Power-line operators look for corona discharge because it shows a failing insulator or a broken strand before the line goes down. Their crews work from the ground with hand-held cameras, or wait for a helicopter. We supply inspection equipment to these operators and to the contractors who fly for them. They ask for a folding quadcopter that carries a solar-blind UV corona camera as well as the usual visible and thermal cameras. One person must be able to carry it to a tower, open it by hand and fly it within minutes.

The UV camera must look up at conductors as well as along and below them. The visible and thermal cameras need steady pictures while the aircraft moves. Crews fly to jobs by airliner, so the battery has to be allowed in the cabin. They change batteries in the field without tools. UV recordings go on a 15 x 11 mm memory card, and service is through USB-C. Work is outdoors in dry weather, with dust about.

The maker assembles small aircraft and instruments. It has milling, turning, sheet-metal, printing and composite shops, and suppliers for moulding, casting, forging, extrusion, stamping, rubber, springs, coatings, circuit boards and optics.

| Need | Target or limit |
|---|---|
| Yearly volume | 800 |
| Take-off mass, complete | 1.8 kg at most |
| Flight time, UV camera on | 30 minutes |
| Battery energy | 100 Wh at most (airline rule) |
| Full thrust, fresh battery | at least twice the weight |
| Packed, propellers off, UV camera fitted | 300 x 150 x 260 mm at most |
| UV view from the horizon | at least 80° up and 25° down |
| UV band | 240 to 280 nm |
| Visible and thermal view | steadied on three axes, from straight down to 30° up |
| Arms stay open | up to 12 m/s airspeed |
| Air temperature | -10 to 40 °C |

**Design reasoning**

**What the flight asks**

I plan on 1.52 kg in flight, about 0.4 kg of it the UV camera and its mount. Each rotor then carries 1.52 x 9.81 / 4 = 3.7 N in hover. Twice the weight means at least 7.5 N from each, so I size the arms for 9 N. At full thrust everything on board feels 36 / 14.9 = 2.4 g.

**Where the UV camera sits**

Under the belly, the camera would sweep a circle 96 mm across where the belly stands only 28 mm above the floor, and the fuselage would hide the conductors overhead. In the nose with the other cameras, its 0.25 kg would sit 87 mm further forward and move the centre of gravity by 14 mm. I put it on the back, with its tilt axis 188.5 mm above the floor. There it sees straight up.

It gets a tilt axis and no pan axis. The aircraft can yaw, and a second motor would only add mass up high.

**Large propellers for 99 Wh**

Four 6.7 Ah cells at 3.7 V hold 99 Wh, just inside the airline rule. With 274 mm propellers the ideal hover power is 77 W. At half overall efficiency that is 154 W, and cameras and boards bring it to about 190 W. Propellers of 200 mm would need 105 W ideal, or about 245 W in all, and the pack would last 24 minutes. Much larger ones would overlap: front and rear rotors stand 278 mm apart, which leaves 4 mm between their discs in plan.

At 9 N and 7,500 rpm a propeller takes about 0.14 N m (72 W ideal, over 0.65, at 785 rad/s). The bought 560 rpm/V motors give that directly, without a gearbox: 0.2 N m for short bursts, at the motor board's 12 A limit, and 0.1 N m in steady flight, where a hover takes about 0.06.

**Four arms along one fuselage**

Rigid arms would make the aircraft 386 mm wide. Folded, front and rear arms need the same stretch of flank, so they must lie at different heights. The front arms swing back 112° about nearly upright hinges, and their motor seats end 79 mm above the floor. The rear arms turn 180° down and forward, and theirs end at 32 mm.

The arms are moulded tubes of glass-filled nylon with 1.15 mm walls at the root. Each is bonded over a 22 mm spigot on its knuckle, with a screw in case the bond cracks. At the front joint 9 N acts on 139 mm, or 1.25 N m, which the spigot takes as a couple of about 85 N.

**Hinges that close themselves**

A push-button latch needs play to engage, and play lets an arm rattle. I use a ridged cam that a spring presses into a notched one. The notch lies 5° beyond the stop, so the ridge stays on its flank and keeps pressing the arm home. With 100 N on a 45° flank at 5.5 mm radius, it holds 0.55 N m without friction. I estimate that drag and motor reaction ask for 0.3 N m at worst.

The hinge axes are leaned so that thrust also presses toward open. In front the lever is only 2 mm, so there the cam does the work. Behind it is 128 mm, or 1.15 N m, too much for a cam. A lug on an aluminium 7075 block takes it together with the cam's 0.55 N m, at about 250 N. The cams are hardened 42CrMo4, because they slide on a narrow edge.

**Two cameras, two mounts**

The nose head holds thermal, wide, medium and tele cameras, a rangefinder and an infrared lamp. All six sit in pockets of one plate, milled in one set-up, so they look the same way. Three direct-drive motors steady the head. About 135 g hung 2 mm off balance loads the tilt axis with 0.003 N m, against 0.008 N m rated. The gimbal hangs on four hollow silicone dampers. I expect it to bounce at about 30 Hz, well below the rotors' 80 Hz in hover.

The UV camera turns between two uprights, with the motor on one side and a 683 bearing on the other. Even 5 mm off balance, 0.25 kg asks for 0.012 N m, and the motor is rated at 0.08. It stands on four dampers of its own. If these tear, two shoulder screws still hold the camera.

**Seeing corona in daylight**

Ordinary optical glass absorbs 240 to 280 nm, so the lenses are calcium fluoride and fused silica. A solar-blind filter and an image intensifier follow. The lens barrel turns in an M32 x 0.5 thread, is focused inside the finished housing on a distant lamp, and is then locked through a hole in the flank. A colour camera above it shows where the discharge is.

**Moulds for the airframe, cutters for the camera**

At 800 a year, moulds are a real commitment. Printed nylon shells would avoid them, but the airframe needs 1.5 mm curved walls with accurate seats for cameras, hinges and battery, in every set alike. So shells are PC-ABS, and arms, knuckles, hubs and blades are glass-filled nylon. Walls get draft, and slides form the side openings. The hinge slot's roof is milled afterwards, square to the leaning axis. The gimbal's arm, yoke and head shells are die-cast A380, which also carries away the cameras' heat.

The UV camera is mostly flat or prismatic. Its housing is sawn from a hollow extrusion with 1.2 mm walls. Plates are laser-cut, and uprights and carriers are milled.

**Wires and heat**

Each arm carries three motor wires, a lamp pair and an aerial lead. They pass beside the front hinge's pin and through the rear hinge's hollow shaft. The gimbal looms run through hollow motor shafts. In the battery the two supply strips lie one on the other, so that their fields cancel at the compass, which sits in a tower on the back.

A 25 mm fan blows over the main board's heat sink. At a third of its free 4 m³/h, the processor's 5 W warms the air by 11 K. The UV camera's 3 W processor passes its heat through a pad to the housing. Meshes keep dust out of the fan and side vents.

**Putting it together**

Arms are finished first and hinged into the middle shell. Then come fan, main board, battery connector and motor board, then the nose gimbal, then the top shell. The belly closes last, once all leads are plugged into the main board. The UV unit goes on with four screws and one USB-C plug; the rear two screws are reached with the camera turned up. The battery slides in on two latches. Propellers twist on, and uneven hooks keep each on its own kind of motor.

**Check against the brief**

- Volume, 800 a year: the processes suit it; the moulds are not costed.
- Mass, 1.8 kg: not shown yet. I plan on 1.52 kg, but adding up the pieces may give about 1.64 kg. That is within a tenth of the limit, so the first complete aircraft has to be weighed. At 1.64 kg it would fly for only about 24 minutes.
- Flight time, 30 minutes: missed. I expect about 27 minutes, to be tested. 99 / 190 gives 31 minutes to an empty pack, but that would drop the aircraft on whoever stands below. So the flight controller calls the pilot back when 30 Wh are left, and at 15 Wh it brings the aircraft down while the pilot still steers. That leaves 84 Wh to fly on, or 27 minutes at 190 W. A steady hover may take 245 W, and then it is 21 minutes; the last 15 Wh still give 3.7 minutes to land. A cold pack gives less, so no aircraft may be released until both limits have been tried with a pack at -10 °C, and raised if it needs more. Since 30 minutes at 190 W take 95 Wh and the airline rule bars a larger pack, I have to ask the buyer whether a shorter flight will do.
- Battery, 100 Wh: met, 99 Wh. For the cabin the pack must also pass the UN 38.3 transport tests, which are still open.
- Thrust, twice the weight: to be tested. I expect 2.4 on a fresh pack, or 2.2 if the mass comes to 1.64 kg, and less as the voltage falls.
- Packed size: met, 130 mm wide, and at most 280 mm long and 236 mm high with both cameras in their worst pose.
- UV view: met in a hover, 90° up and 30° down. At 12 m/s the aircraft may lean 15° further, as worked out below for the nose cameras. That leaves 75° up, so there 80° up is missed. To mend this, the stop arc in the idle upright and the controller's range must let the camera turn up to 95°.
- UV band: met by the 240 to 280 nm filter; sensitivity is to be tested.
- Visible and thermal view: met in a hover, from straight down to 46° up; at 12 m/s to be tested. The aircraft hovers 4° nose-down, and fast flight takes off more, so a head that tilted up only 35° would miss 30° up there. The gimbal controller lets it tilt up 50°, which keeps 30° up until the nose points 20° down. At 12 m/s the air presses with 86 Pa on about 0.035 m², or 3 N, and the rotors' own drag may add 1 N. Against 15 N of weight that is a lean of 15°, so the nose points 19° down. This is close, and the lean has to be measured; in faster flight 30° up is missed unless the controller's limit is raised, for which the stops leave room. The looms run along the tilt axis and only twist, by less than the 90° they take when the head looks straight down.
- Arms open at 12 m/s: to be tested, 0.55 N m against an estimated 0.3.
- Temperature, -10 to 40 °C: to be tested, the cold pack above all.
- Field use: the battery's latches are worked by hand, a flap at the back of the UV camera gives access to the 15 x 11 mm card, and the USB-C socket for service is in the tail. Whether one person can have it flying within minutes has to be timed.

The gimbals have no brakes and hang free without power. The tilt mount has narrow gaps and no rubbing seals, so this is a dry-weather aircraft.

design.py (build123d, millimetres) builds the pieces and their assembly, and ends with product, the parts list, where each made piece names the folder of its shop programs. Its other words: bodies: what moves as one, the first standing still; joins: how the copies of a body hold; joints: a tree, each at 0 in the pose drawn; stops: copies that meet at the end of a range; followers: pushed along until they touch; springs: their two ends; cables: drawn only; order: each copy with the way it comes from, and how far; show: about six seconds of the product at work; limbs: a latch, tab or flap that bends as part of its piece; yearly: how many are made in a year; spec: the ratings, loads, sizes and flows of such a product; drives: what moves each axis; tools: tool points with their payload; balances: it walks, flies, swims or balances. Part 1 of 5:

FILE: design.py
"""Folding inspection quadcopter with a three-axis nose gimbal and a tilting UV corona camera on its back."""
import math
from functools import cache
from itertools import accumulate

from build123d import *

# The nose points to -y, so +x is the aircraft's left. An outline is a list of corners (x, y, setback of the rounding).

SIDES = (1, -1)  # left, right
HOVER = 4  # the aircraft hovers this many degrees nose-down from the way it stands
GLUE = 0.05  # bond line
PLAY = 0.2  # between mouldings
SLIP = 0.02  # play of a locating fit, or interference of a small press fit
CORNER_R = 2.1  # inside corners of small milled pieces
UP = (Align.CENTER, Align.CENTER, Align.MIN)
DOWN = (Align.CENTER, Align.CENTER, Align.MAX)
PILOT = {1.6: 1.25, 1.7: 1.35, 2: 1.6}  # holes for thread-forming screws
PITCH = {1.6: 0.35, 2: 0.4, 3: 0.5}
CLEAR = {1.6: 1.8, 1.7: 2.0, 2: 2.4, 2.5: 2.9}  # clearance holes

# Fuselage: half outlines from nose to tail, at each height
WALL = 1.5
COVE, ROOT_R = WALL / 2, 0.5  # inside corners between walls, and the roots of ribs and bosses
BELLY_Z, BELLY_SEAM_Z, FLOOR_Z, SEAM_Z, BACK_Z = 28, 41.5, 58.5, 103, 118
TAIL_Y = 74
SEAM = [(20, -144, 9), (35.8, -131, 9), (36, -100, 14), (31, -58, 20), (31, 30, 14), (36, 58, 10), (27.4, TAIL_Y + 1, 2)]
HULL = [(FLOOR_Z, [(14, -124, 5), (25, -116, 5), (33, -93, 10), (29.7, -58, 16), (29.5, 30, 14), (29.7, 64, 4), (27, TAIL_Y, 2)]),
        (82, [(17, -130, 5), (30, -121, 5), (34.7, -96, 10), (30.2, -58, 16), (30, 30, 14), (30.3, 64, 4), (27.1, TAIL_Y + 0.5, 2)]),
        (92, [(19, -137, 6), (32.5, -128, 6), (35.2, -98, 12), (30.5, -58, 18), (30.3, 30, 14), (31.5, 62, 6), (27.2, TAIL_Y + 0.7, 2)]),
        (99, [(20, -141.5, 8), (34.8, -130, 8), (35.7, -99.5, 14), (30.8, -58, 20), (30.8, 30, 14), (35, 59, 9), (27.3, TAIL_Y + 0.9, 2)]),
        (SEAM_Z, SEAM)]
BACK = [(SEAM_Z, SEAM),
        (109, [(20, -140.5, 9), (34.3, -129, 9), (34.8, -100, 14), (30, -58, 20), (30, 30, 14), (34.5, 57, 10), (25, TAIL_Y - 0.5, 4)]),
        (114, [(19, -133, 8), (31, -124, 8), (31.5, -100, 13), (28, -58, 20), (28, 30, 14), (30.5, 55, 9), (22.5, 69, 6)]),
        (BACK_Z, [(16, -116, 6), (24, -111, 5), (26, -98, 6), (24.8, -58, 18), (25, 30, 12), (25, 50, 5), (19, 59, 5)])]
SKIRT = [(20, -112, 4), (31.5, -92, 8), (29.2, -58, 14), (28.9, 12, 12), (25.8, 48.5, 1.5), (33, 66, 2), (26.7, TAIL_Y - 0.4, 3)]  # under the battery floor, with the rear shoulders
BELLY = [(BELLY_Z, [(12, -96, 3), (20, -72, 8), (21, -54, 8), (21, 12, 12), (20.5, 45, 1.5), (20.8, 57, 2), (16, 63, 2)]),
         (33, [(16, -104, 3), (26.5, -83, 8), (26, -56, 11), (26, 12, 12), (23.6, 47, 1.5), (25.2, 62, 2), (20, 69, 2.5)]),
         (BELLY_SEAM_Z, [(19.7, -111.7, 4), (31.2, -92, 8), (28.9, -58, 14), (28.6, 12, 12), (25.5, 48.5, 1.5), (32.6, 66, 2), (26.5, TAIL_Y - 0.7, 3)])]
EAVE = [(FLOOR_Z + 1.7, [(24, 28, 2), (29, 30, 3), (41, 49, 5), (38, 66, 4), (28, 73, 2), (24, 72, 1)]),  # roofs the rear hinge
        (FLOOR_Z + 3.7, [(24, 28, 2), (29, 30, 3), (40.6, 49, 5), (37.6, 66, 4), (28, 72.8, 2), (24, 72, 1)]),
        (FLOOR_Z + 8.2, [(24, 34, 2), (28, 36, 3), (30.5, 50, 4), (29.5, 63, 3), (26.5, 69, 2), (24, 69, 1)])]
BAY = [(-170, 15, 1), (-72, 15, 1), (-75, 30, 3), (-87.5, 44, 6), (-88.5, 62, 6), (-95.5, 87, 9), (-116, 89.8, 8), (-136, 92.3, 5), (-170, 93.4, 1)]  # the gimbal's bay seen from the side (y, z)
EYE_R, EYE_FLAT, EYE_NECK = 12, 9.2, 10.6  # bulge round each fisheye camera, its flat, and the seat
EYE_KEY = 4.5  # a flat under each seat sets the camera upright
EYES = [((25.2, -132.7), -47), ((26.6, 63), 47)]  # centre, and the way it looks
SIDE_VENT = [(-56, 44.5, 1.5), (-40, 45.5, 2), (-24, 54.5, 1.5), (-57, 54.5, 1.5)]  # under each front shoulder (y, z)
VENT_FLARE = (28, 29.6, 1.2)  # its mouth widens between these two x, by so much
BACK_VENTS = [34, 40]  # slots in each flank
TAIL_VENTS = range(-12, 13, 4)
GATE_X, GATE_W, GATE_SINK = 17.5, 7, 0.6  # a notch in each tail rim of the middle shell takes the stub of its neighbour's gate
TAB_YS, TAB_W, TAB_Z, TAB_FOOT_ZS = (-105, 48), 5.6, SEAM_Z + 3.5, (86, FLOOR_Z + 0.8)  # side screws of the top shell
CHEEK_SCREW, CHEEK_LEAN, CHEEK_GRIP = (32.4, TAB_YS[0], 92.6), 35, 4.6  # a screw in each cheek leans up into the bay liner: its head's seat, and its length in the shell
CHEEK_WELL = (4.1, 7)  # round its head: diameter and depth
BELLY_FOOT, BELLY_FOOT_Z = (17.5, 43), 19.5
BELLY_SCREWS = [(21.5, -62), (21, 30)]
DRAINS, DRAIN_D = [(25.3, -29), (25.3, 8)], 1.8  # in each flank of the belly
DIMPLE = ((29.6, -64.6, 53.9), 1.8, 0.7)  # ahead of each side vent: place, diameter, depth
BELLY_EYES = [-44, 54]  # downward fisheye cameras
BLISTER_Y, BLISTER_Z = 27, 23  # holds the range sensor and the landing lamp
TOWER_Y, TOWER_WALL = 16, 1.2
TOWER = [(BACK_Z, [(21, -29, 13), (24, 29, 13)]), (128, [(19.5, -25, 13), (21.5, 22, 13)]), (143, [(18, -21, 13), (19, 18, 13)]), (148, [(13.5, -16, 10), (14, 13, 10)])]
TOWER_GATE = (5.4, 2.4)  # a pocket in the back, under the tower's rear rim, takes the stub of its gate: width and length
BEACON_D = 9

# Inside the fuselage
BOSS_D, RIB_T = 4.4, 1.3
DECK_Z, DECK_T = 97, 1
POST_X, DECK_YS, LINER_Y = 26.1, (-40, 24), -57  # posts along the battery bay
DOOR_FLARE = (0.9, 35)  # the battery door's lead-in: depth and angle
CROSS_RIB_Y, RIB_FOOT_Z = 39, 46.5  # ribs under the floor carry the rear arms' moments from wall to wall
LINER_Z, LINER_T, LINER_R, LINER_CENTRE, LINER_FRONT, LINER_NOSE = 94, 1.3, 45, -121, -92, -135.4
MAIN_Z, MAIN_T = 50, 1.2  # upper face of the main board
MAIN_SCREWS = [(17, -30), (17, 14)]
FAN_Y, FAN_Z, FAN_S, FAN_T = -66, 45.5, 25, 10
CONTACT_X, CONTACT_Y, CONTACT_Z = 13, -67.5, FLOOR_Z + 7  # the battery connector's screws
MOUNT_SCREWS = [(16, -96), (16, -21)]  # accessory screw points; a straight key reaches the rear pair with the UV camera turned up
PORT_Y, TAIL_PORT_Z = -92, SEAM_Z + 5.2

# Screws: thread, length, head diameter, head height
SCREWS = {"ISO4762 M2x5": (2, 5, 3.8, 2), "ISO4762 M2.5x6": (2.5, 6, 4.5, 2.5), "ISO7045 M2x4": (2, 4, 4, 1.6), "ISO7045 M2x6": (2, 6, 4, 1.6),
          "ISO7045 M1.6x4": (1.6, 4, 3.2, 1.3), "TAPPING 1.7x5": (1.7, 5, 3.2, 1.4), "TAPPING 2x6": (2, 6, 3.8, 1.65), "TAPPING 2x8": (2, 8, 3.8, 1.65), "TAPPING 2x10": (2, 10, 3.8, 1.65)}
FLUSH_D, FLUSH_HEAD, FLUSH_L = 1.6, 3.2, 5  # ISO 7046 countersunk screw
BEARING_SEAT, BEARING_RELIEF = (6.99, 3), (5.8, 3.6)  # N7 seat of a 683 bearing, and the hole that clears its inner ring: diameter, depth
STOP_D, STOP_WALL, STOP_CHAMFER, STOP_SLOT, TILT_STOP_L = 1.5, 0.3, 0.35, 0.18, 4  # ISO 8752 spring pin
FLUSH_THREAD, M2_THREAD = FLUSH_L + 0.7, 5.8  # depth of a thread, from the screw's head

# Arms. hinge: where the left arm's axis meets its hinge; seat: the middle of the motor's seat; lean: of the rotor axis, outward;
# drop: of the arm's axis below the seat; joint: from the hinge to the tube; root, tip: the tube's width and height; rake: how far the leg's neck and foot stand inward;
# park: how far off the arm's line the blades lie for folding
FRONT = dict(hinge=(37.5, -74, 69.4), seat=(178, -139, 57), lean=4.5, drop=10.7, joint=17, root=(12.6, 14.6), tip=(10.6, 13), foot=3.6, rake=(1.8, 3.6), park=25)
REAR = dict(hinge=(37.3, 55, 48.8), seat=(162, 138.5, 48.5), lean=0, drop=9.2, joint=20, root=(14, 17), tip=(12, 15), foot=4, rake=(0, 0), park=2)
TUBE_WALL, SPIGOT = 1.15, 22  # the spigot takes the arm's moment by its length
ARM_SCREW_AT, ARM_SCREW_SINK = 9, 0.6  # a screw pins each tube to its spigot, should the bond crack: from the seam, and under the tube's ridge
POD_R, POD_LOW_R, POD_H, POD_ROOM_R, SEAT_T = 14.2, 13.2, 12.3, 11.3, 2.2
POD_LIP = (13.4, 14.35, 55, 2.6)  # guards the wires under the motor: its radii, half its width in degrees, and its height
LEG_WALL, LEG_NECK_R, LEG_TAIL = 1.2, 7.8, 17.5
LEG_SCREW_Z, LEG_SCREW_Y = -6.3, 12.5
POD_BLEND = (25, 4.6)  # the tube's top rises to the pod: from how far, and by how much
NUB_AT = 42  # the rest under each rear arm, from the pod
LAMP_W, LAMP_H, LAMP_X = 8, 5.5, 8.4
LAMP_BOARD = (10, 7, 0.8)
AERIAL_D, AERIAL_L = 3.6, 24

# Arm hinges
FRONT_SPLAY, FRONT_LEAN, FRONT_FOLD = 12, 1.5, 112  # the front hinges lean out and back, so that thrust presses each arm toward its open stop
REAR_SWEEP, REAR_DIP, REAR_FOLD = 26.5, 6.5, 180  # the rear hinges point out, forward and down
KNUCKLE_R, KNUCKLE_Z, SLOT_Z, CHANNEL_Z, CHANNEL_H = 7.5, 7, 7.15, 1.2, 4.6
LUG_R, LUG_Z, PIN_D, PIN_L, PIN_KNURL = 7, 11.5, 4, 22, 3.5
SLOT_FRONT, SLOT_REAR, SLOT_STOP, FOLD_STOP = 7.9, 14, 3.63, -5.53
ROOF_Z, ROOF_X, ROOF_R = 6.6, -10.5, 2.1  # the slot's roof is moulded level, and milled square to the hinge, right through the wall: how far in, and its corners
CAM_D, CAM_T, RIDGE, TANG_W, TANG_H = 11, 2.2, 1.1, 3, 1.5
CAM_PLAY, CAM_ROOM, CAM_LEAD = 0.05, 0.3, 5  # each notch lies so many degrees beyond its stop, so that the ridge stays on its flank and presses the arm home
CAM_LIFT = round(CAM_D / 2 * math.sin(math.radians(CAM_LEAD)), 2)
KEY_W, KEY_R = 3, 6.5  # ears of the sliding cam
HINGE_SPRING = dict(wire=1.5, outer=10.2, active_coils=2, free_length=10.6, fitted_length=8)  # 100 N: without friction the cams hold 0.55 N m, and 0.65 at the crest; flight asks 0.3 at most
BUSH_D, BUSH_HEAD, COLLAR = 5, (12, 0.5), (6.9, 5.5)  # a headed bush keeps each front hinge's spring compressed; the knuckle turns on it with a collar: diameters and heights
ELBOW_R, ELBOW_L, ELBOW_AT, CORED = 9.1, 15, 6, 7.5  # rear knuckle, how far its middle stands off its seat, and the depth of its coring
ELBOW_WAY = (3.8, 4.8)  # width of its wire channel over the shaft, and along the spigot
SHAFT_D, SHAFT_BORE, SHAFT_IN = 6, 4, 9  # its end in the knuckle is knurled
SLEEVE_BORE, SLEEVE_L = 3.6, 28  # lines the shaft, for the wires
BLOCK_R, BLOCK_NOSE, NOSE_AT, BLOCK_L = 7.25, 5, 4.2, 15
SHAFT_END, CLIP_AT, CLIP_GROOVE = BLOCK_L + 2, BLOCK_L + 0.15, (5.7, 0.8)  # DIN 471 groove for a 6 mm shaft
EAR_T, EAR_ROOT, EAR_EDGE, EAR_FILLET, SADDLE_ZS = 3, 7, 2.6, 2.6, (-4.2, -10)
EAR_SCREWS = [(12, -7), (12, -15.4), (20.5, -15.4)]  # out from the hinge's axis, and along it
STOP_LUG, STOP_HALF, STOP_H = (5.8, 7.9), 32, 7.2  # stop of the rear hinge: its radii, half its width in degrees, and its height
FRONT_CAM, REAR_CAM = (BUSH_D, [90 + side * (FRONT_FOLD / 2 + CAM_LEAD) for side in SIDES]), (SHAFT_D, [90])  # bore, and the angles of the notches
POCKET_DEPTH, KEYWAY_DEPTH = 2 * CAM_T + CAM_LIFT + HINGE_SPRING["fitted_length"], 2 * CAM_T + RIDGE + 0.6
WIRE_WAYS = [(23, -71.5), (25, -48.5), (25, 8)]  # slots in the battery floor

# Rotor motors and propellers; heights from the motor's seat
BELL_D, BELL_Z, BELL_TOP, BELL_PLATE = 27.4, 3.2, 18, 1.6
MOTOR_SCREW_R, MOTOR_SCREWS, MOTOR_SHAFT_D = 8, (0, 120, 240), 4
HOOK_R, HOOK_TURN, HOOK_HALF = (5.6, 7.3, 8.8), 36, 11  # twist lock: toe, stem inside, stem outside; its turn; half a hook's width in degrees
HOOK_ANGLES = (90, 210, 315)  # uneven, and mirrored for the other hand: a propeller fits only its own kind of motor
TOE_T, HOOK_NOTCH = 1.3, 0.5  # the spring lifts each toe into a notch, which holds it when the motor brakes
TOE_Z = BELL_TOP - BELL_PLATE + HOOK_NOTCH
HUB_D, HUB_Z, HUB_L, HUB_W, HUB_POST = 19, (18.7, 19.8, 21.2, 24, 25.7), 27, 8.4, 5.6
PIVOT_X, PIVOT_D, RIVET_GRIP = 9.3, 4, 5
PROP_R = 137
PROP_SPRING = dict(wire=0.5, outer=6.4, active_coils=2, free_length=7.5, fitted_length=3.8)
SPRING_COLLAR = (5.48, 0.8)  # on the motor's shaft, tight in the spring's end coil
# radius, leading edge, trailing edge, pitch angle, thickness
BLADE = [(12, 3, -3, 0, 2.2), (17, 3.6, -3.8, 6, 2.2), (26, 7, -8.5, 16, 2.2), (37, 10, -13.5, 19, 2.1), (52, 10, -13.5, 17.5, 1.9),
         (72, 9, -12, 15, 1.6), (95, 7.6, -9.8, 13, 1.4), (118, 5.8, -7.4, 11, 1.2), (131, 3.6, -6.4, 10, 1.1), (PROP_R, -0.5, -6, 9.5, 1.1)]
AEROFOIL = [(0, 0), (0.03, 0.48), (0.12, 0.84), (0.32, 1), (0.6, 0.88)]  # along the chord, and the share of the thickness there
BLADE_EDGE = 0.3  # the trailing edge
BLADE_TAIL, TAIL_T = 1, 0.85  # the section closes to that edge over its last millimetre, which the melt still fills
BLADE_FOLD = (-129, 130)
# arm, side, hand (1: anticlockwise from above), and the way one blade points. The front rotors' lean yaws the aircraft the same way as their reaction
ROTORS = {"front left": (FRONT, 1, -1, 5), "front right": (FRONT, -1, 1, 10), "rear left": (REAR, 1, 1, -8), "rear right": (REAR, -1, -1, 105)}

# Nose gimbal
PAN_Y, TILT_Y, TILT_Z = -119, -141, 46  # without power the pan axis stops at the bay's edges
SWAY = 2  # room round the pan motor, for the soft mount
NOSE_MOTOR = dict(d=26.5, bell=25, base=2.5, plate=2, length=10, shaft=6, bore=4.4, bearing=(9, 2), screw=1.6, base_screws=7.5, bell_screws=5.8, count=3)  # pan and roll
HEAD_MOTOR = dict(NOSE_MOTOR, d=22, bell=20, base=3, length=9, shaft=5, bore=3.4, bearing=(8, 2))  # tilt
NOSE_MOTOR_D, HEAD_MOTOR_D = NOSE_MOTOR["d"], HEAD_MOTOR["d"]
NOSE_DAMPERS = [(15.3, -131.2), (17.3, -87)]  # the stiff front pair and the soft rear pair sag alike under the gimbal, whose centre lies at y = -127.5
# A damper is a hollow ball, open at its foot. low, high: the plates that it joins. In 40 Shore A the gimbal bounces at about 30 Hz, the rotors turn at 80
NOSE_DAMPER = dict(body=9.4, height=6.2, wall=1.4, foot=6, neck=4, lip=0.9, low=LINER_T, high=2, tail=0)
REAR_NOSE_DAMPER = dict(NOSE_DAMPER, body=8.8, wall=0.7)
HANGER = [(19, -135.5), (23.5, -128), (23.5, -76.5)]  # half of the damper plate
PAN_LEAD, PAN_LEAD_HOLE = (-7, PAN_Y - 4), 3  # the pan motor's lead comes up through it
HANGER_Z, HANGER_T = LINER_Z + LINER_T + NOSE_DAMPER["height"], NOSE_DAMPER["high"]  # the damper plate
GIMBAL_BOARD, GIMBAL_BOARD_Y, GIMBAL_BOARD_SCREWS = (46, 30, 1), -92, [(19.5, 11.5), (19.5, -11.5)]
PAN_HUB_D, PAN_HUB_Z, PAN_ARM_W = 27.6, (87.5, 93), 12
PAN_UNDERSIDE = (87.8, 3.5)  # the die's halves shut along it: its height on the pan axis, and its slope
LOOM_BUSH = (6, 4.6, 8, 0.6)  # guards the looms at the damper plate's edge: outside, bore, flange and its thickness
ROLL_Y, YOKE_T, YOKE_H = -100.5, 3, 11  # the roll motor's face on the yoke
ROLL_STOP = (3, 10, 17.1)  # two lugs on the yoke meet the pan arm's stem at 53 degrees: width, height, and their middle from the axis
RING_D, RING_X, CAP_T, CAP_DISH = 24.8, (32, 39.3), 2, (17, 0.3)
RING_GROOVES, RING_GROOVE = (34.2, 36.8), (1, 0.35)  # their x; width and depth
DISC_X, DISC_D, CUP_BORE, CUP_NOTCH = 40.3, 21.9, 22.1, (12, 1.6)  # the right arm ends in a disc, to which the tilt motor is screwed, and a cup covers both
YOKE_WAY = (4.2, 19)  # a slot in that arm takes the wires to the motor's shaft: its width, and how far back it runs
CAP_SCREW_XS, CAP_SCREW_ANGLES = {1: RING_GROOVES[1], -1: 38.3}, (100, 260)  # two screws hold each cap
# The head: x across, y up, z forward from the tilt axis
FACE_Z, SPLIT_Z, HEAD_WALL = 20.5, -13, 1.2
HEAD = [(SPLIT_Z, [(23.5, -30.5, 7), (29.5, -12, 14), (29.3, 12, 14), (24.3, 31, 9)]),
        (5, [(23, -30.2, 7), (27.8, -12, 14), (27.3, 12, 14), (23.9, 30.5, 9)]),
        (17, [(22.2, -29.9, 7), (25.8, -16, 12), (25, 14, 10), (23.5, 29.9, 7)]),
        (FACE_Z, [(21.2, -29.2, 6), (24.6, -18, 10), (23.7, 16, 8), (22.9, 28.8, 5)])]
HEAD_REAR = [(-23, [(17, -22, 6), (23, -9, 10), (23, 9, 10), (18, 21.5, 7)]), (-19, [(21, -27, 7), (27.5, -11, 13), (27.5, 11, 13), (22, 27, 8)]), HEAD[0]]
BOSS_X, HEAD_BOSS_D, MOTOR_SEAT_X = 31.5, 24, 27.4
DISC_SEAT_X, MOTOR_GRIP = MOTOR_SEAT_X + HEAD_MOTOR["length"], 2  # the tilt motor's base, and what its screws pass through at either end
PIN_FLANGE, PIN_SCREW_R, SEAT_PLAY = (21.8, 1.3), 9.1, 0.06  # the idle pin is screwed over the hole through which the bell's screws are driven
BACK_SCREW, BACK_GRIP = (24.9, 15), 1.4  # four screws hold the head's back
FINS, FIN_H = range(-16, 17, 4), 1.1
ROUND_EYES = {"thermal": ((-12.2, 19.2), 9.6, 15, 2), "wide": ((13, -1.2), 11.6, 18, 2.6), "lamp": ((14.9, -20.2), 8.8, 12.2, 2.2)}  # centre, opening, mouth, depth
PANES = {  # opening, mouth, depth
    "medium": ([(3.3, 12.6, 1), (19.9, 12.6, 1), (20, 25.2, 3.5), (2.2, 25.2, 1)], [(-1, 10.2, 1.5), (21.6, 10.4, 1.5), (21.4, 26.9, 4.5), (-2.6, 26.9, 1.5)], 2.6),
    "tele": ([(-17.8, -10.8, 1.5), (0.6, -10.8, 1.5), (-2.7, 8.4, 1.5), (-19, 3.8, 1.5)], [(-18.9, -11.8, 2), (1.8, -11.8, 2), (-1.9, 9.7, 2), (-20.1, 4.6, 2)], 1.2),
    "ranger": ([(-20.4, -24.3, 3), (1, -24.3, 1), (1, -15.3, 1), (-21.8, -15.3, 2)], [(-20.8, -26.5, 4.5), (3.2, -26.5, 1.5), (3.2, -13.2, 1.5), (-23.2, -13.2, 3)], 2.2)}
LEDGE, PANE_T, CARRIER_Z, CARRIER_T = 0.7, 0.7, -11, 2  # the carrier leads the units' heat through its posts into the finned casting
CARRIER, CARRIER_Y, CARRIER_RIM, CARRIER_NOTCH = (45.4, 55.6, 5), 1.1, 1, (5, 9)  # each unit is screwed into a pocket of it, and the wires pass its notch
CARRIER_POSTS = [(0.7, 22.5), (5.5, -22), (20.3, -13.1), (-20.3, -13.1)]  # between the units
UNIT_R, UNIT_PLAY, UNIT_THREAD = 2, 0.05, 3  # the units' corners, their play in the pockets, and the depth of their two threads
HEAD_BOARD, HEAD_BOARD_Y, HEAD_BOARD_SCREW_X = (30, 17, 1), -10, 12  # with the gimbal's gyro, behind the carrier
# the units behind the windows: centre, body, length of the body, barrel
HEAD_UNITS = {"thermal": (ROUND_EYES["thermal"][0], (17.3, 17.3), 17, 12), "medium": ((11.4, 18), (15, 15), 15, 11), "tele": ((-9.4, -2), (19, 18), 24, 14),
              "wide": ((13, -1.2), (17, 17), 15, 11), "ranger": ((-10, -19.8), (21, 9), 24, 7), "lamp": ((14.9, -20.2), (9, 9), 5, 8)}
IDLE_PLUG_D, IDLE_PIN_D = 15, 2.98  # a slip fit in the bearing, for retaining compound
TILT_STOP_R, STOP_ARC_DEPTH, NOSE_STOPS = 6, 2, (-140, 113)  # a pin in an arc stops each tilt axis; the head's stops lie beyond its working range

# UV camera: x across, y back and z up from the middle of its housing, which lies on the tilt axis
UV_AT, UV_TILT = (8.2, -54, 188.5), (-30, 90)
UV_W, UV_H, UV_L, UV_BEVEL, UV_WALL, END_T = 54, 58, 76, 3, 1.2, 2
LENS_X, UV_Z, UV_OPENING, COLOUR_Z, COLOUR_OPENING = -3, -8.2, 31, 17.3, 16.5
FACE_SCREW, SIDE_SCREW, UNDER_SCREW = (14, 25.6), (33, 22.5), (13, 23)  # x and z; y and z; x from the lens, and y
MOUNT_T, BARREL_D, BARREL_L = 6, 32, 36  # optical carrier and lens barrel
REBATE, REBATE_DEPTHS = 0.2, (MOUNT_T, 5.4)  # both ends of the extruded bore are milled to size, for the carrier and for the cover's lugs
# The barrel turns in a fine thread, by two slots in its mouth; it is focused in the housing, on a distant lamp, and locked through a hole in the flank
FOCUS_PITCH, FOCUS_THREAD, SPANNER_SLOT, KEY_HOLE = 0.5, (0.8, 7), (1.5, 0.8), 2
LOCK_SCREW, LOCK_TIP = (3, 6), (1.5, 0.75, 0.8)  # M3 x 6; its nylon tip's diameter, how far it stands out, and how deep it sits
WINDOW, WINDOW_SEAT, FILTER, BARREL_BORE = (29, 2), 3, (25, 10), 14.6  # diameters and thicknesses
# A 40 mm objective for 240 to 280 nm: calcium fluoride, but for the third lens, which is fused silica and whose blackened land is the stop. For each lens: diameter, its seat from the
# front plate, front and back radius (positive if the centre lies behind), thickness on the axis, and the back's clear diameter, with a flat land beyond
LENSES = [(24, 8, 20.6, 125, 4.3, 20.2), (20, 14.2, 12.2, -126, 6.6, 17), (18, 18.8, -54, 8, 2, 9.6), (16, 21.8, 17, 53, 2.3, 13)]
CARRIER_WINDOWS = [(19.6, 0, 9, 39), (14, 14.5, 13, 13), (-19, 13.5, 10.4, 12)]  # x, z, width, height
TUBE_D, TUBE_Y = 31.5, (4.5, 28.5)  # image intensifier, bonded in its holder
LIGHT_SEAL = (27, 19, 6)  # foam ring that keeps unfiltered light from it, squeezed by a quarter
UV_BOARD, UV_BOARD_AT, UV_BOARD_SCREW_Z = (58, 42, 1.2), (18, 6.8), 17
REAR_RECESS = 0.9
CARD_X, CARD_WINDOW, CARD_FLAP, CARD_PLUG = 20.2, (10, 16), (13, 25), 1.6  # lets a fingertip reach a 15 x 11 memory card
CARD_TETHER, TETHER = (2.3, 11.2), (2.25, 2.2, 3.4, 7)  # a flap hangs on a stem, which seals its hole: its diameter, the hole, its barb, and how far it draws out
# Its mount
TOP_MOTOR = dict(d=35, bell=34.4, base=4.5, plate=3, length=17.7, shaft=7, bore=5, bearing=(11, 3), screw=2, base_screws=10, bell_screws=6.5, count=4, spigots=(14, 8))
UPRIGHT_X, UPRIGHT_T, UPRIGHT_W, FOOT_T, FOOT_SCREW_YS = 36.5, 7.5, 16, 2.5, (-78, -42)
POD_D, POD_X, POD_WALL, POD_END, DISC_FLOOR = 42, (38, 50.5), 1.4, 1, 2
SPIGOT_H, DOWEL = 1.1, (2, 6)  # the motor's spigots and a dowel in each end of the crossbar line up the tilt axis
POD_SCREWS, POD_NOTCH, DRIVER_D, DRIVER_SCREW_R = (50, -50), 18.6, 37, 15.5
LEAD_X, LEAD_HOLE, LEAD_SLEEVE = -41, 3.5, (2.5, 5)  # the lead rises through the plate and the upright, in a sleeve (bore, length)
BAR_H, BAR_SKIN, BAR_GUSSET, BAR_SCREW = 7, 1.3, (4, 2.3), (3.8, 3.6)
BAR_GROOVE = (1.5, 0.5, 4.4)  # along its front: width, depth, and height over the plate
IDLE_TOP, IDLE_POCKETS = UV_AT[2] + 5, (2.5, 5.5)
TOP_STOP_HALF = (UV_TILT[1] - UV_TILT[0]) / 2 + 1
PLATE_Z, PLATE_T, PLATE = 130.5, 2.5, [(36, -102), (44.5, -89), (44.5, -38), (37, -25.5)]
TOP_DAMPERS = [(30, -95), (30, -32.5)]
RAIL_Z, RAIL_X, BRIDGE_Y, BRIDGE_TOP, BAR_W = (120, 124), (24.5, 35.5), -76, 128.5, 8
TOP_DAMPER = dict(body=11, height=6.5, wall=1.2, foot=8, neck=5.4, lip=1.1, low=RAIL_Z[1] - RAIL_Z[0], high=PLATE_T, tail=11.5)
# Two shoulder screws hang from the plate, free in the rails, and catch the camera if its dampers tear: place, shoulder, head, and their play
CATCH_AT, CATCH, CATCH_HEAD, CATCH_PLAY = (30, -44), (3, 10), (6.5, 1.5), 1.25
BRACKET_SEAT = (5.2, 2.2)  # counterbore, and what it leaves under a screw's head

# Battery (in its cap x runs across, y up and z back from the seam)
PACK_W, PACK_H, PACK_Z, PACK_WALL = 46.8, 36.2, 78.1, 1.1
PACK_FRONT, PACK_SEAM, CAP_L = -62, 66.5, 19
CELL, CELL_Y, CELL_TAB_X, CELL_PAD = (43, 116, 8), 3.8, 10, (36, 28, 1)
PACK_SOCKET, BLADES = (22, 6, 8), range(-8, 9, 2)  # four blades for each pole, and the middle one for data
SOCKET_LEAN = 4  # of the sides of its notch in each tray, where the mould shuts
CAP_COVE, CAP_ROOM_R, CAP_RIB_T, CAP_DRAFT = 0.6, 3, 1.1, 0.6  # inside the cap: its small corners, those of its main room, and the tips and draft of its ribs
PACK_KEY = (12, 3, 2, 9)  # a rib on the cap, which stops a pack that is upside down before its contacts meet: x, width, height, length
LATCH_Y, LATCH_H, LATCH_L, LATCH_DEEP, LATCH_TRAVEL, BARB, BARB_Z = 8.4, 10.6, 15, 4.3, 1.6, 1.5, 6.3
LATCH_SPRING, SPRING_RIB_X = dict(wire=0.45, outer=5, active_coils=5, free_length=12, fitted_length=8.2), 13.6
PACK_BOARD, PACK_BOARD_Z, PACK_BOARD_SCREW, PACK_TONGUE = (42, 32, 1.2), 12.1, (18, -3), (23, 0.8)
PACK_PADS = {"cells plus": (-7.8, 12.6), "pack plus": (7.8, 12.6), "cells minus": (-16.5, -11.5), "pack minus": (16.5, -11.5), "taps": (-6, -3), "data": (4, -3)}
GAUGE_XS, GAUGE_Y, GAUGE_FILM = (-12, -8, -4, 0), -4, (17, 6, 0.2)
SWITCH_H, SWITCH_TRAVEL, SWITCH_GAP = 1.6, 0.15, 0.15  # the power switch, an Omron B3U-1000P, and the gap to the key
BUTTON_X, BUTTON_Y, BUTTON, BUTTON_ROOT = 9, -6, (8, 12), -14  # the power key: a tongue of the cap, its width and length

# Boards, cooling and sensors of the fuselage
MOTOR_BOARD, MOTOR_BOARD_Y, WASHER_T, DECK_W = (57.6, 84, 1.2), -12, 0.3, 44
# where the leads end, in each board's own x and y; on the motor board's left half: the battery's lead, and each arm's three phases and lamp
POWER_PAD, FRONT_PADS, REAR_PADS = (4.5, -37), [(26, -20), (26, -11.5), (26, -3), (18.5, -35.5)], [(26, 10), (26, 18.5), (26, 27), (18.5, 38.5)]
MOTOR_PLUGS = {"main": (0, -26), "gimbal": (-11.5, -38.2), "battery": (11.5, -38.8)}
MAIN_PLUGS = {"supply": (14.2, -23.7), "service": (2.15, -23.7), "accessory": (-8, -23.7), "satellite": (-17.2, -29.6), "fan": (2, -29.6), "gimbal": (17.5, -29.6), "range": (6, 36)}
CAMERA_PLUGS = {"front left eye": (-13.25, -35.3), "front right eye": (-7.95, -35.3), "thermal": (-2.65, -35.3), "medium": (2.65, -35.3), "tele": (7.95, -35.3), "wide": (13.25, -35.3),
                "rear left eye": (-9.3, -29.8), "front belly eye": (-4, -29.8), "rear right eye": (10, -29.8), "rear belly eye": (-6, 35.3)}
AERIAL_PLUGS = (19, -35.3), (19, 35.3)
GIMBAL_PLUGS = {"pan": (-11, -11.7), "roll": (0, -11.7), "tilt": (11, -11.7), "head": (10, 12), "supply": (-12.5, 11.9), "main": (-2, 12)}
HEAD_PLUGS = {"gimbal": (0, 5), "ranger": (5, -5.2), "lamp": (-5, -5.2)}
DRIVER_PLUGS = {"supply": (0, 12), "motor": (-8, 0), "camera": (-5.3, 0)}
UV_PLUGS = {"supply": (0, 16.5), "colour": (-14, 16.5), "readout": (25, -9), "intensifier": (6, -10)}
MAIN_BOARD, MAIN_BOARD_Y = (46, 78, MAIN_T), -15
CHIP, CHIP_Y, UV_CHIP_Y, SPACER_L = (14, 1.5), -8, -10, 3
DECK_PAD_T, CHIP_PAD_T, UV_PAD_T = 0.35, 1.8, 6  # thermal pads as bought: each is squeezed by a sixth
SINK_W, SINK_T, SINK_FIN, SINK_FINS, SINK_PITCH, SINK_YS = 41, 1.5, (1, 11), 8, 3.5, (-34, 18)
FAN_P, FAN_BORE, FAN_HUB, FAN_ARM = 20, 22.6, 14, 1.8
EYE_BEZEL, RANGER = 13, (15, 9)
ANTENNA_D, ANTENNA_H, ANTENNA_EAR, ANTENNA_EAR_T = 26, 24, 16.5, 1.6
SOCKET_W, SOCKET_H, SOCKET_L, USB_C = 10.4, 4.6, 7.5, (8.4, 2.6, 6.2)  # USB-C opening
FLAP_W, FLAP_H, FLAP_Y, WELL_WALL, FLAP_TETHER_X = 24, 7.4, TAIL_Y - 3.5, 1.2, 9.3  # the service port's well takes a USB-C overmould of 12.35 x 6.5


# ---------------------------------------------------------------- Ways of drawing

def polar(radius, angle):
    return radius * math.cos(math.radians(angle)), radius * math.sin(math.radians(angle))


def slope(angle):
    return math.tan(math.radians(angle))


def sided(point, side):
    x, y, z = point
    return Vector(side * x, y, z)


def frame(origin, z_dir, x_near):
    """A place with its z along z_dir, and its x as near to x_near as can be."""
    z, x = Vector(z_dir).normalized(), Vector(x_near)
    return Location(Plane(origin, x - z * x.dot(z), z))


def spot(place, point=(0, 0, 0)):
    return (place * Pos(*point)).position


def way(place, direction=(0, 0, 1)):
    return spot(place, direction) - spot(place)


def both(half):
    """An outline that is symmetric about x = 0, from its +x half."""
    return [*half, *((-x, y, back) for x, y, back in reversed(half) if x)]


def oblong(width, length, back, x=0, y=0):
    return [(x + i * width / 2, y + j * length / 2, back) for i, j in ((1, -1), (1, 1), (-1, 1), (-1, -1))]


def outline(corners, z=0):
    """The closed wire of an outline: straights, and a parabola at each corner."""
    points, bends = [Vector(x, y, z) for x, y, _ in corners], []
    for k, here in enumerate(points):
        legs = points[k - 1] - here, points[(k + 1) % len(points)] - here
        start, end = (here + leg * min(corners[k][2] / leg.length, 0.47) for leg in legs)
        bends.append((start, here, end))
    return Wire([edge for bend, after in zip(bends, bends[1:] + bends[:1]) for edge in (Edge.make_bezier(*bend), Edge.make_line(bend[2], after[0]))])


def inset(corners, by, rates=None):
    """An anticlockwise outline moved inward. rates: how fast each corner moves with height, for a wall that leans."""
    points, moved = [Vector(x, y) for x, y, _ in corners], []
    for k, here in enumerate(points):
        a, b = (here - points[k - 1]).normalized(), (points[(k + 1) % len(points)] - here).normalized()
        inward = Vector(-a.Y - b.Y, a.X + b.X).normalized()
        half = inward.dot(Vector(-a.Y, a.X))
        step = by * (math.hypot(1, half * inward.dot(Vector(rates[k]))) if rates else 1)
        to = here + inward * (step / half)
        moved.append((to.X, to.Y, max(corners[k][2] - step * a.cross(b).Z / (1 + a.dot(b)), 0.3 * corners[k][2])))
    return moved


def stacked(*levels, at=Plane.XY):
    """A ruled solid through levels (z, outline)."""
    return Solid.make_loft([at * outline(corners, z) for z, corners in levels], ruled=True)


def drafted(corners, z0, z1, draft=1.0, at=Plane.XY):
    """An outline drawn from z0 to z1, narrowing by the draft."""
    return stacked((z0, corners), (z1, inset(corners, abs(z1 - z0) * slope(draft))), at=at)


def between(levels, z):
    """The outline at height z, on curves through the levels that never overshoot them; straight on beyond the ends."""
    heights, rows = [h for h, _ in levels], [[v for corner in corners for v in corner] for _, corners in levels]
    rates = [[(v - u) / (b - a) for u, v in zip(p, q)] for a, b, p, q in zip(heights, heights[1:], rows, rows[1:])]
    leans = [rates[0], *([2 * p * q / (p + q) if p * q > 0 else 0 for p, q in zip(a, b)] for a, b in zip(rates, rates[1:])), rates[-1]]
    k = min(max(sum(h <= z for h in heights) - 1, 0), len(rates) - 1)
    h = heights[k + 1] - heights[k]
    t = (z - heights[k]) / h
    if 0 <= t <= 1:
        row = [(1 + 2 * t) * (1 - t) ** 2 * a + t * (1 - t) ** 2 * h * p + t * t * (3 - 2 * t) * b + t * t * (t - 1) * h * q for a, b, p, q in zip(rows[k], rows[k + 1], leans[k], leans[k + 1])]
    else:
        row = [a + rate * t * h for a, rate in zip(rows[k], rates[k])]
    return list(zip(row[::3], row[1::3], row[2::3]))


def section(levels, z, wall=0.0):
    """The whole outline of a symmetric skin at height z, or of the room behind its wall."""
    here, lower, upper = (both(between(levels, z + dz)) for dz in (0, -0.8, 0.8))
    return inset(here, wall, [((b[0] - a[0]) / 1.6, (b[1] - a[1]) / 1.6) for a, b in zip(lower, upper)]) if wall else here


def skin(levels, wall=0.0, z0=None, z1=None, count=9, at=Plane.XY):
    """A smooth solid through levels (z, half outline), lofted at even steps along its flank; with wall, the room inside."""
    z0, z1 = levels[0][0] if z0 is None else z0, levels[-1][0] if z1 is None else z1
    fine = [z0 + (z1 - z0) * k / 100 for k in range(101)]
    rings = [between(levels, z) for z in fine]
    run = [0, *accumulate(sum(math.hypot(q[0] - p[0], q[1] - p[1], fine[1] - z0) for p, q in zip(a, b)) for a, b in zip(rings, rings[1:]))]
    heights = [min(zip(run, fine), key=lambda step: abs(step[0] - run[-1] * k / (count - 1)))[1] for k in range(count)]
    return Solid.make_loft([at * outline(section(levels, z, wall), z) for z in heights])


def rod(start, end, d, draft=0.0):
    """A pin, boss or hole from start to end; d at the start, narrowing by the draft."""
    start, end = Vector(start), Vector(end)
    length, plane = (end - start).length, Plane(start, z_dir=end - start)
    return Solid.make_cone(d / 2, d / 2 - length * slope(draft), length, plane) if draft else Solid.make_cylinder(d / 2, length, plane)


def block(x0, x1, y0, y1, z0, z1):
    return Solid.make_box(abs(x1 - x0), abs(y1 - y0), abs(z1 - z0), Plane((min(x0, x1), min(y0, y1), min(z0, z1))))


def turned(*profile):
    """A solid about z from its profile (r, z); a third number rounds that corner."""
    with BuildPart() as body:
        with BuildSketch(Plane.XZ) as half:
            Polygon(*(p[:2] for p in profile), align=None)
            for r, z, radius in (p for p in profile if len(p) > 2):
                fillet(half.vertices().sort_by_distance((r, z, 0))[0], radius)
        revolve(axis=Axis.Z)
    return body.part.solid()


def sector(r0, r1, a0, a1, z0, z1):
    """Part of a ring about z, from angle a0 to a1."""
    face = Face(Wire.make_polygon([(*polar(r, a0), z) for r, z in ((r0, z0), (r1, z0), (r1, z1), (r0, z1))]))
    return Solid.revolve(face, a1 - a0, Axis.Z)


def pair(shape):
    """A feature of the left side, and its twin on the right."""
    return [shape, shape.mirror(Plane.YZ)]


def coved(room, end, radius):
    """A room whose floor (end 0) or ceiling (end -1) meets its sides in a radius."""
    return room.fillet(radius, room.faces().sort_by(Axis.Z)[end].edges())


def rooted(room, features, z, radius=ROOT_R):
    """A room less the ribs and bosses that stand on its floor or ceiling at z. Each has a radius at its root, which runs on along any wall that it meets."""
    rest = room.cut(*features).solid()
    return rest.fillet(radius, [edge for edge in new_edges(room, *features, combined=rest) if all(abs((edge @ t).Z - z) < 1e-4 for t in (0, 0.5, 1))])


# ---------------------------------------------------------------- Fuselage

def eye_places():
    """Each corner camera's place: z along its line of sight, from the middle of its bulge."""
    return [frame(sided((*centre, SEAM_Z), side), sided((*polar(1, angle), 0), side), (0, 0, 1)) for centre, angle in EYES for side in SIDES]


def bulges(wall=0.0):
    radius = EYE_R - wall
    return [place * (Solid.make_sphere(radius).rotate(Axis.Z, 35) & block(-20, 20, -20, 20, -20, EYE_FLAT - wall)).solid() for place in eye_places()]


def keyed_neck(d, key, z0, z1):
    """A round with a flat on its -x side."""
    return rod((0, 0, z0), (0, 0, z1), d) - block(-d, -key, -d, d, z0 - 1, z1 + 1)


def eye_seats(grow=0.0, past=6):
    return [place * keyed_neck(EYE_NECK + 2 * grow, EYE_KEY + grow, 3, EYE_FLAT + past) for place in eye_places()]


@cache
def bay():
    return Solid.extrude(Face(Plane.YZ * outline(BAY, -60)), (120, 0, 0))


@cache
def hull_room(wall=WALL):
    """The room above the battery floor."""
    return skin(HULL, wall, FLOOR_Z + wall, SEAM_Z + 1, count=12)


@cache
def skirt_room(wall=WALL):
    """The room under the battery floor."""
    return drafted(inset(section(BELLY, BELLY_SEAM_Z), wall), BELLY_SEAM_Z - 1, FLOOR_Z + WALL - wall, 0.6)


def tab_x(y):
    """How far out the top shell's inner wall stands at a side screw."""
    corners = section(BACK, TAB_Z, WALL)
    return next(a[0] + (b[0] - a[0]) * (y - a[1]) / (b[1] - a[1]) for a, b in zip(corners, corners[1:]) if a[1] <= y < b[1])


def side_screws():
    """Places of the screws through the top shell's flanks: z points out, from the head's seat."""
    return [frame((side * (tab_x(y) + 0.7), y, TAB_Z), (side, 0, 0), (0, 0, 1)) for y in TAB_YS for side in SIDES]


def cheek_screws():
    """z points out and down, from the head's seat."""
    out, down = polar(1, CHEEK_LEAN)
    return [frame(sided(CHEEK_SCREW, side), (side * out, 0, -down), (0, 1, 0)) for side in SIDES]


def cheek_well(grow=0.0):
    """Room for the left screw's head and driver; its top is level, for the mould's slide."""
    d, depth = CHEEK_WELL
    with BuildPart() as well:
        for z, long, wider in ((-grow, 0.1, 0), (depth, depth * slope(CHEEK_LEAN + 1), 0.2)):
            with BuildSketch(Plane.XY.offset(z)):
                with Locations((0, long / 2)):
                    SlotCenterToCenter(long, d + 2 * grow + wider, 90)
        loft(ruled=True)
    return cheek_screws()[0] * well.part.solid()


def front_shoulder():
    """Two lugs and a front wall, about the left front hinge, and the pad that stops the folded arm."""
    plan = [(-13, -11, 1), (LUG_R - 0.5, -10.5, 6), (LUG_R + 0.8, 7.3, 7), (-13, 12, 1)]
    top, foot = ([(-13, -10.5, 1), (x, -10, 3), (x + 0.5, 6, 4), (-13, 10.5, 1)] for x in (-4, -6.5))
    pad = drafted(oblong(4.4, 9, 1.5, SLOT_REAR + 1.6, 0), -9.5, FOLD_STOP, FRONT_SPLAY + 2, at=Plane.YZ)
    return [front_hinge(1) * part for part in (stacked((-LUG_Z - 2.4, foot), (-LUG_Z + 1, plan), (LUG_Z - 0.7, plan), (LUG_Z + 0.4, top)), pad)]


def front_slot():
    """Room for the left knuckle and its wires, as moulded; the front wall's end stops the arm, and a groove in the floor keys the cam."""
    reach = [(-14, -SLOT_FRONT, 0.3), (SLOT_STOP, -SLOT_FRONT, 0.1), (SLOT_STOP + 12, -SLOT_FRONT - 6.6, 0.3), (20, SLOT_REAR + 0.6, 0.3), (-14, SLOT_REAR, 0.3)]
    slot = stacked((-SLOT_Z, reach), (LUG_Z, reach)).fuse(block(-14, 20, -TANG_W / 2 - GLUE, TANG_W / 2 + GLUE, 0, -SLOT_Z - TANG_H - 0.1))
    return (front_hinge(1) * slot) & block(0, 90, -120, 0, 0, FRONT["hinge"][2] + ROOF_Z)


def roof_outline():
    """What is milled under the upper lug, seen along the hinge's x."""
    top = KNUCKLE_Z + BUSH_HEAD[1] + CAM_PLAY
    with BuildSketch(Plane.YZ.offset(ROOF_X), mode=Mode.PRIVATE) as pocket:
        with Locations(((SLOT_REAR - SLOT_FRONT) / 2 + 0.1, top / 2)):
            RectangleRounded(SLOT_FRONT + SLOT_REAR + 0.1, top, ROOF_R)
    return pocket.sketch


def slot_roof():
    return front_hinge(1) * Solid.extrude(roof_outline().face(), (30, 0, 0))


def block_notch():
    """The left rear hinge block's way through the skirt, open downward."""
    return rear_block(1) * drafted([(-BLOCK_R - PLAY, -BLOCK_R - PLAY, 3), (NOSE_AT + BLOCK_NOSE + PLAY, -BLOCK_R - PLAY, 5), (NOSE_AT + BLOCK_NOSE + 0.6, 14, 1), (-BLOCK_R - 0.6, 14, 1)], -6, 0.5, 0)


def block_saddles():
    """Two ribs under the floor, on which the left rear hinge block bears when the rotor lifts."""
    x, y, _ = way(rear_block(1))
    ribs = [drafted(oblong(7.5, 1.5, 0.2), 0.5, -3.4, 1, at=Plane((*tuple(spot(rear_block(1), (0, -BLOCK_R, z)))[:2], FLOOR_Z), (-y, x, 0), (0, 0, 1))) for z in SADDLE_ZS]
    return [rib - rear_block(1) * rod((0, 0, 1), (0, 0, -BLOCK_L), 2 * BLOCK_R) for rib in ribs]


def hinge_spots():
    """In the plan: the left rear hinge block's three bosses, and the far ends of the ribs that run through them."""
    (near, _), (_, inner_z), _ = EAR_SCREWS
    return [tuple(spot(rear_block(1), (x, -EAR_T / 2, z)))[:2] for x, z in (*EAR_SCREWS, (BLOCK_R - 2, inner_z), (near, -1.6))]


def block_room():
    """Under the ribs, for the left rear hinge block and its ears."""
    (near, _), (_, inner_z), (far, _) = EAR_SCREWS
    ears = [block(0, x + EAR_EDGE + 1, -EAR_T / 2 - PLAY - 0.1, 30, inner_z - EAR_EDGE - 0.6, z) for x, z in ((near, 0), (far, inner_z + EAR_EDGE + 2))]
    return [rear_block(1) * room for room in (*ears, Solid.extrude(Face(block_body().wire().offset_2d(0.7 + PLAY)), (0, 0, -BLOCK_L - 6)))]


def hinge_ribs():
    """Under the battery floor: the bosses of the two rear hinge blocks, tied to each other, to the walls, and to a rib that runs from wall to wall."""
    first, second, third, tail, wall = hinge_spots()
    runs = [(wall, second), (tail, third), *((at, (at[0], CROSS_RIB_Y)) for at in (first, third)), *((at, (0, at[1])) for at in (second, third, (POST_X + 4, CROSS_RIB_Y)))]
    with BuildPart() as ribs:
        with BuildSketch(Plane.XY.offset(FLOOR_Z + 0.5)):
            for start, end in runs:
                SlotArc(Edge.make_line(start, end), RIB_T)
            with Locations(first, second, third):
                Circle((BOSS_D + 0.5) / 2)
            mirror(about=Plane.YZ)
            for amount in (COVE, -COVE):  # rounds every inside corner
                offset(amount=amount)
        extrude(amount=RIB_FOOT_Z - FLOOR_Z - 0.5, taper=0.6)
        add([twin for room in block_room() for twin in pair(room)], mode=Mode.SUBTRACT)
    return ribs.part.solid()


def battery_door():
    """Its mouth is flared, and its lintel has a notch for the battery's key."""
    (depth, angle), (key_x, width, height, _) = DOOR_FLARE, PACK_KEY
    mouth = oblong(PACK_W + 2 * PLAY + 0.2, PACK_H + 2 * PLAY, 1.5, 0, PACK_Z + PLAY)
    door = stacked((8 - TAIL_Y, mouth), (depth - TAIL_Y, mouth), (-2 - TAIL_Y, inset(mouth, -(2 + depth) * slope(angle))), at=Plane.XZ)
    return door.fuse(drafted(oblong(width + 1.2, 2 * height + 1.2, 0.5, -key_x, PACK_Z + PACK_H / 2), -TAIL_Y - 2, 8 - TAIL_Y, 0, at=Plane.XZ))


def shell_tabs():
    """They run up the wall and into the top shell, for its side screws."""
    ribs = []
    for y, foot in zip(TAB_YS, TAB_FOOT_ZS):
        x = tab_x(y)
        rib = drafted(oblong(6.6, TAB_W, 0.4, x - 1, y), TAB_Z + 2, foot, -0.6) - block(x - 0.7, x + 5, y - TAB_W, y + TAB_W, SEAM_Z - 0.3, BACK_Z)
        ribs += pair((rib & skin(HULL, 0.7, FLOOR_Z, TAB_Z + 3, count=12)).cut(bay()).solid())
    return ribs


def floor_bosses():
    """Left side: (x, y, height of the boss's end), for the deck, liner and connector above the floor and for the main board and bottom shell below."""
    above = [(POST_X, LINER_Y, LINER_Z), *((POST_X, y, DECK_Z) for y in DECK_YS), (CONTACT_X, CONTACT_Y, CONTACT_Z)]
    return above + [(x, y, MAIN_Z) for x, y in MAIN_SCREWS] + [(x, y, BELLY_SEAM_Z) for x, y in BELLY_SCREWS]


def floor_boss(x, y, end):
    """The posts beside the battery stand against the wall, and also guide it."""
    post = [(PACK_W / 2 + 0.1, y - 2.4, 2), (x + 5, y - 2.4, 0.2), (x + 5, y + 2.4, 0.2), (PACK_W / 2 + 0.1, y + 2.4, 2)]
    return drafted(post, FLOOR_Z + 0.5, end, 0.55) if x == POST_X else rod((x, y, FLOOR_Z + 0.7), (x, y, end), BOSS_D + 0.4, 0.8)

def upper_room():
    bosses = [twin for x, y, end in floor_bosses() if end > FLOOR_Z for twin in pair(floor_boss(x, y, end))]
    return rooted(coved(hull_room(), 0, COVE), bosses, FLOOR_Z + WALL).fuse(*bulges(WALL))


def lower_room():
    bosses = [twin for x, y, end in floor_bosses() if end < FLOOR_Z for twin in pair(floor_boss(x, y, end))]
    fan_guide = drafted(oblong(RIB_T, FAN_T, 0.3, (FAN_S + RIB_T) / 2 + GLUE, FAN_Y + 1), FLOOR_Z + 0.5, FLOOR_Z - 6, 0.6)
    return rooted(coved(skirt_room(), -1, COVE), [*bosses, *pair(fan_guide), hinge_ribs()], FLOOR_Z)


def floor_fittings():
    """Under the battery floor: the fan's seat, and the pads on the bosses of the rear hinge blocks."""
    left = []
    for place in block_screws(1):
        x, y, z = spot(place, (0, 0, -EAR_T))
        left.append(rod((x, y, z + 1.5), (x, y, z - 1), BOSS_D, 0.8) - place * block(-4, 4, -4, 4, -EAR_T, 3))
    return [block(-6, 6, FAN_Y - 3, FAN_Y + 3, FAN_Z + FAN_S / 2 + GLUE, FLOOR_Z + 0.5), *(twin for part in left for twin in pair(part))]


def wire_slots():
    return [drafted(oblong(4.2, 11, 1.5, x, y), FLOOR_Z + 2, FLOOR_Z - 0.5, 0) for x, y in mirrored(WIRE_WAYS)]


def floor_holes():
    pilots = [rod((x, y, end), (x, y, end + math.copysign(6.5 if end == DECK_Z else 5.5, FLOOR_Z - end)), PILOT[2] + 0.06, 0.7) for x, y, end in floor_bosses()]
    return [*(twin for pilot in pilots for twin in pair(pilot)), *wire_slots()]


def side_vent():
    start, end, flare = VENT_FLARE
    return stacked(*((x, inset(SIDE_VENT, -grow)) for x, grow in ((26, 0), (start, 0.1), (end, flare), (40, flare + 0.3))), at=Plane.YZ)


def shell_openings():
    """What the side slides of the middle shell's mould form."""
    (x, y, z), d, depth = DIMPLE
    return [*pair(front_slot()), *pair(side_vent()), *eye_seats(), *pair(block_notch()), *pair(cheek_well()), *pair(rod((x + 2, y, z), (x - depth, y, z), d))]


def slanted_holes():
    """The middle shell's drilled holes: place, diameter, depth."""
    pins = [(front_hinge(side) * Pos(0, 0, LUG_Z + 2), PIN_D - 0.03, 2 * LUG_Z + 6) for side in SIDES]
    cheeks = [(place, CLEAR[2], CHEEK_GRIP + 3) for place in cheek_screws()]
    return pins + cheeks + [(place, PILOT[1.7], 5.5) for place in side_screws()] + [(place, PILOT[2], 9) for side in SIDES for place in block_screws(side)]


def bored(holes):
    return [place * rod((0, 0, 0), (0, 0, -depth), d) for place, d, depth in holes]


def floor_gap():
    """The floor stops short of the bay liner."""
    return rod((0, LINER_CENTRE, BELLY_SEAM_Z), (0, LINER_CENTRE, FLOOR_Z + 5), 2 * (LINER_R + 3)) & block(-26.5, 26.5, -170, 0, 0, SEAM_Z)


def hull_body():
    with BuildPart() as hull:
        add([skin(HULL, count=12), *bulges(), stacked((BELLY_SEAM_Z, section(BELLY, BELLY_SEAM_Z)), (FLOOR_Z + 2, both(SKIRT))), *pair(stacked(*EAVE)), *(twin for part in front_shoulder() for twin in pair(part))], clean=False)
        add([block(-60, 60, -170, 90, SEAM_Z, SEAM_Z + 20), bay()], mode=Mode.SUBTRACT, clean=False)
    return hull.part


def gate_notch(rim, way_in, grow=0.0):
    return block(GATE_X - GATE_W / 2 - grow, GATE_X + GATE_W / 2 + grow, TAIL_Y - 4, TAIL_Y + 2, rim - way_in, rim + way_in * (GATE_SINK + grow))


def make_middle_shell(drilled=True):
    with BuildPart() as shell:
        add(hull_body(), clean=False)
        add([upper_room(), lower_room(), floor_gap()], mode=Mode.SUBTRACT, clean=False)
        add([*floor_fittings(), *shell_tabs()], clean=False)
        add([battery_door(), *shell_openings(), *floor_holes()], mode=Mode.SUBTRACT, clean=False)
        if drilled:
            add([*pair(slot_roof()), *bored(slanted_holes())], mode=Mode.SUBTRACT, clean=False)
        add([gate_notch(SEAM_Z, -1), gate_notch(BELLY_SEAM_Z, 1)], mode=Mode.SUBTRACT, clean=False)
        add([twin for rib in block_saddles() for twin in pair(rib)], clean=False)
    return shell.part


@cache
def back_room(wall=WALL):
    return skin(BACK, wall, SEAM_Z - 1, BACK_Z - wall).fuse(*bulges(wall))


def tail_port(grow=0.0):
    """The well in which the service socket and its flap sit."""
    return drafted(oblong(FLAP_W + 2 * grow, FLAP_H + 2 * grow, 1.5, 0, TAIL_PORT_Z), -FLAP_Y, -TAIL_Y - 4, -0.6, at=Plane.XZ)


def port_holes(grow=0.0):
    """Through the well's floor: for the socket, and for the flap's tether."""
    window = drafted(oblong(SOCKET_W + 2 * (GLUE + grow), SOCKET_H + 2 * (GLUE + grow), 1, 0, TAIL_PORT_Z), -FLAP_Y - 1, WELL_WALL + 0.3 - FLAP_Y, 0, at=Plane.XZ)
    return [window, rod((FLAP_TETHER_X, FLAP_Y + 1, TAIL_PORT_Z), (FLAP_TETHER_X, FLAP_Y - WELL_WALL - 0.3, TAIL_PORT_Z), TETHER[1] + 2 * grow)]


def port_walls():
    """The well, and two cheeks whose shoulders take the push of a plug."""
    low, back, inner = TAIL_PORT_Z - FLAP_H / 2 - WELL_WALL, FLAP_Y - SOCKET_L, SOCKET_W / 2 + GLUE
    well = drafted(oblong(FLAP_W + 2 * WELL_WALL, 8, 0.3, 0, FLAP_Y - WELL_WALL + 4), low, BACK_Z, -0.6)
    cheek = [(inner, FLAP_Y - 1, 0.1), (inner, back, 0.1), (inner - 2.4, back, 0.1), (inner - 2.4, back - WELL_WALL, 0.1), (inner + WELL_WALL, back - WELL_WALL, 0.5), (inner + WELL_WALL, FLAP_Y - 1, 0.1)]
    cheek = stacked((TAIL_PORT_Z - SOCKET_H / 2, inset(cheek, 0.05)), (BACK_Z, inset(cheek, -0.07)))
    return well.fuse(*pair(cheek)) & skin(BACK, 0.7, SEAM_Z - 1, BACK_Z - 0.7)


def screw_pads():
    """Flat faces in the top shell, which the side screws draw against the tabs."""
    pads = [drafted(oblong(6, 5.4, 0.4, tab_x(y) + 2.41, y), SEAM_Z, BACK_Z - 2, -0.6) & skin(BACK, 0.7, SEAM_Z - 1, BACK_Z - 0.7) for y in TAB_YS]
    return [twin for pad in pads for twin in pair(pad.solid())]
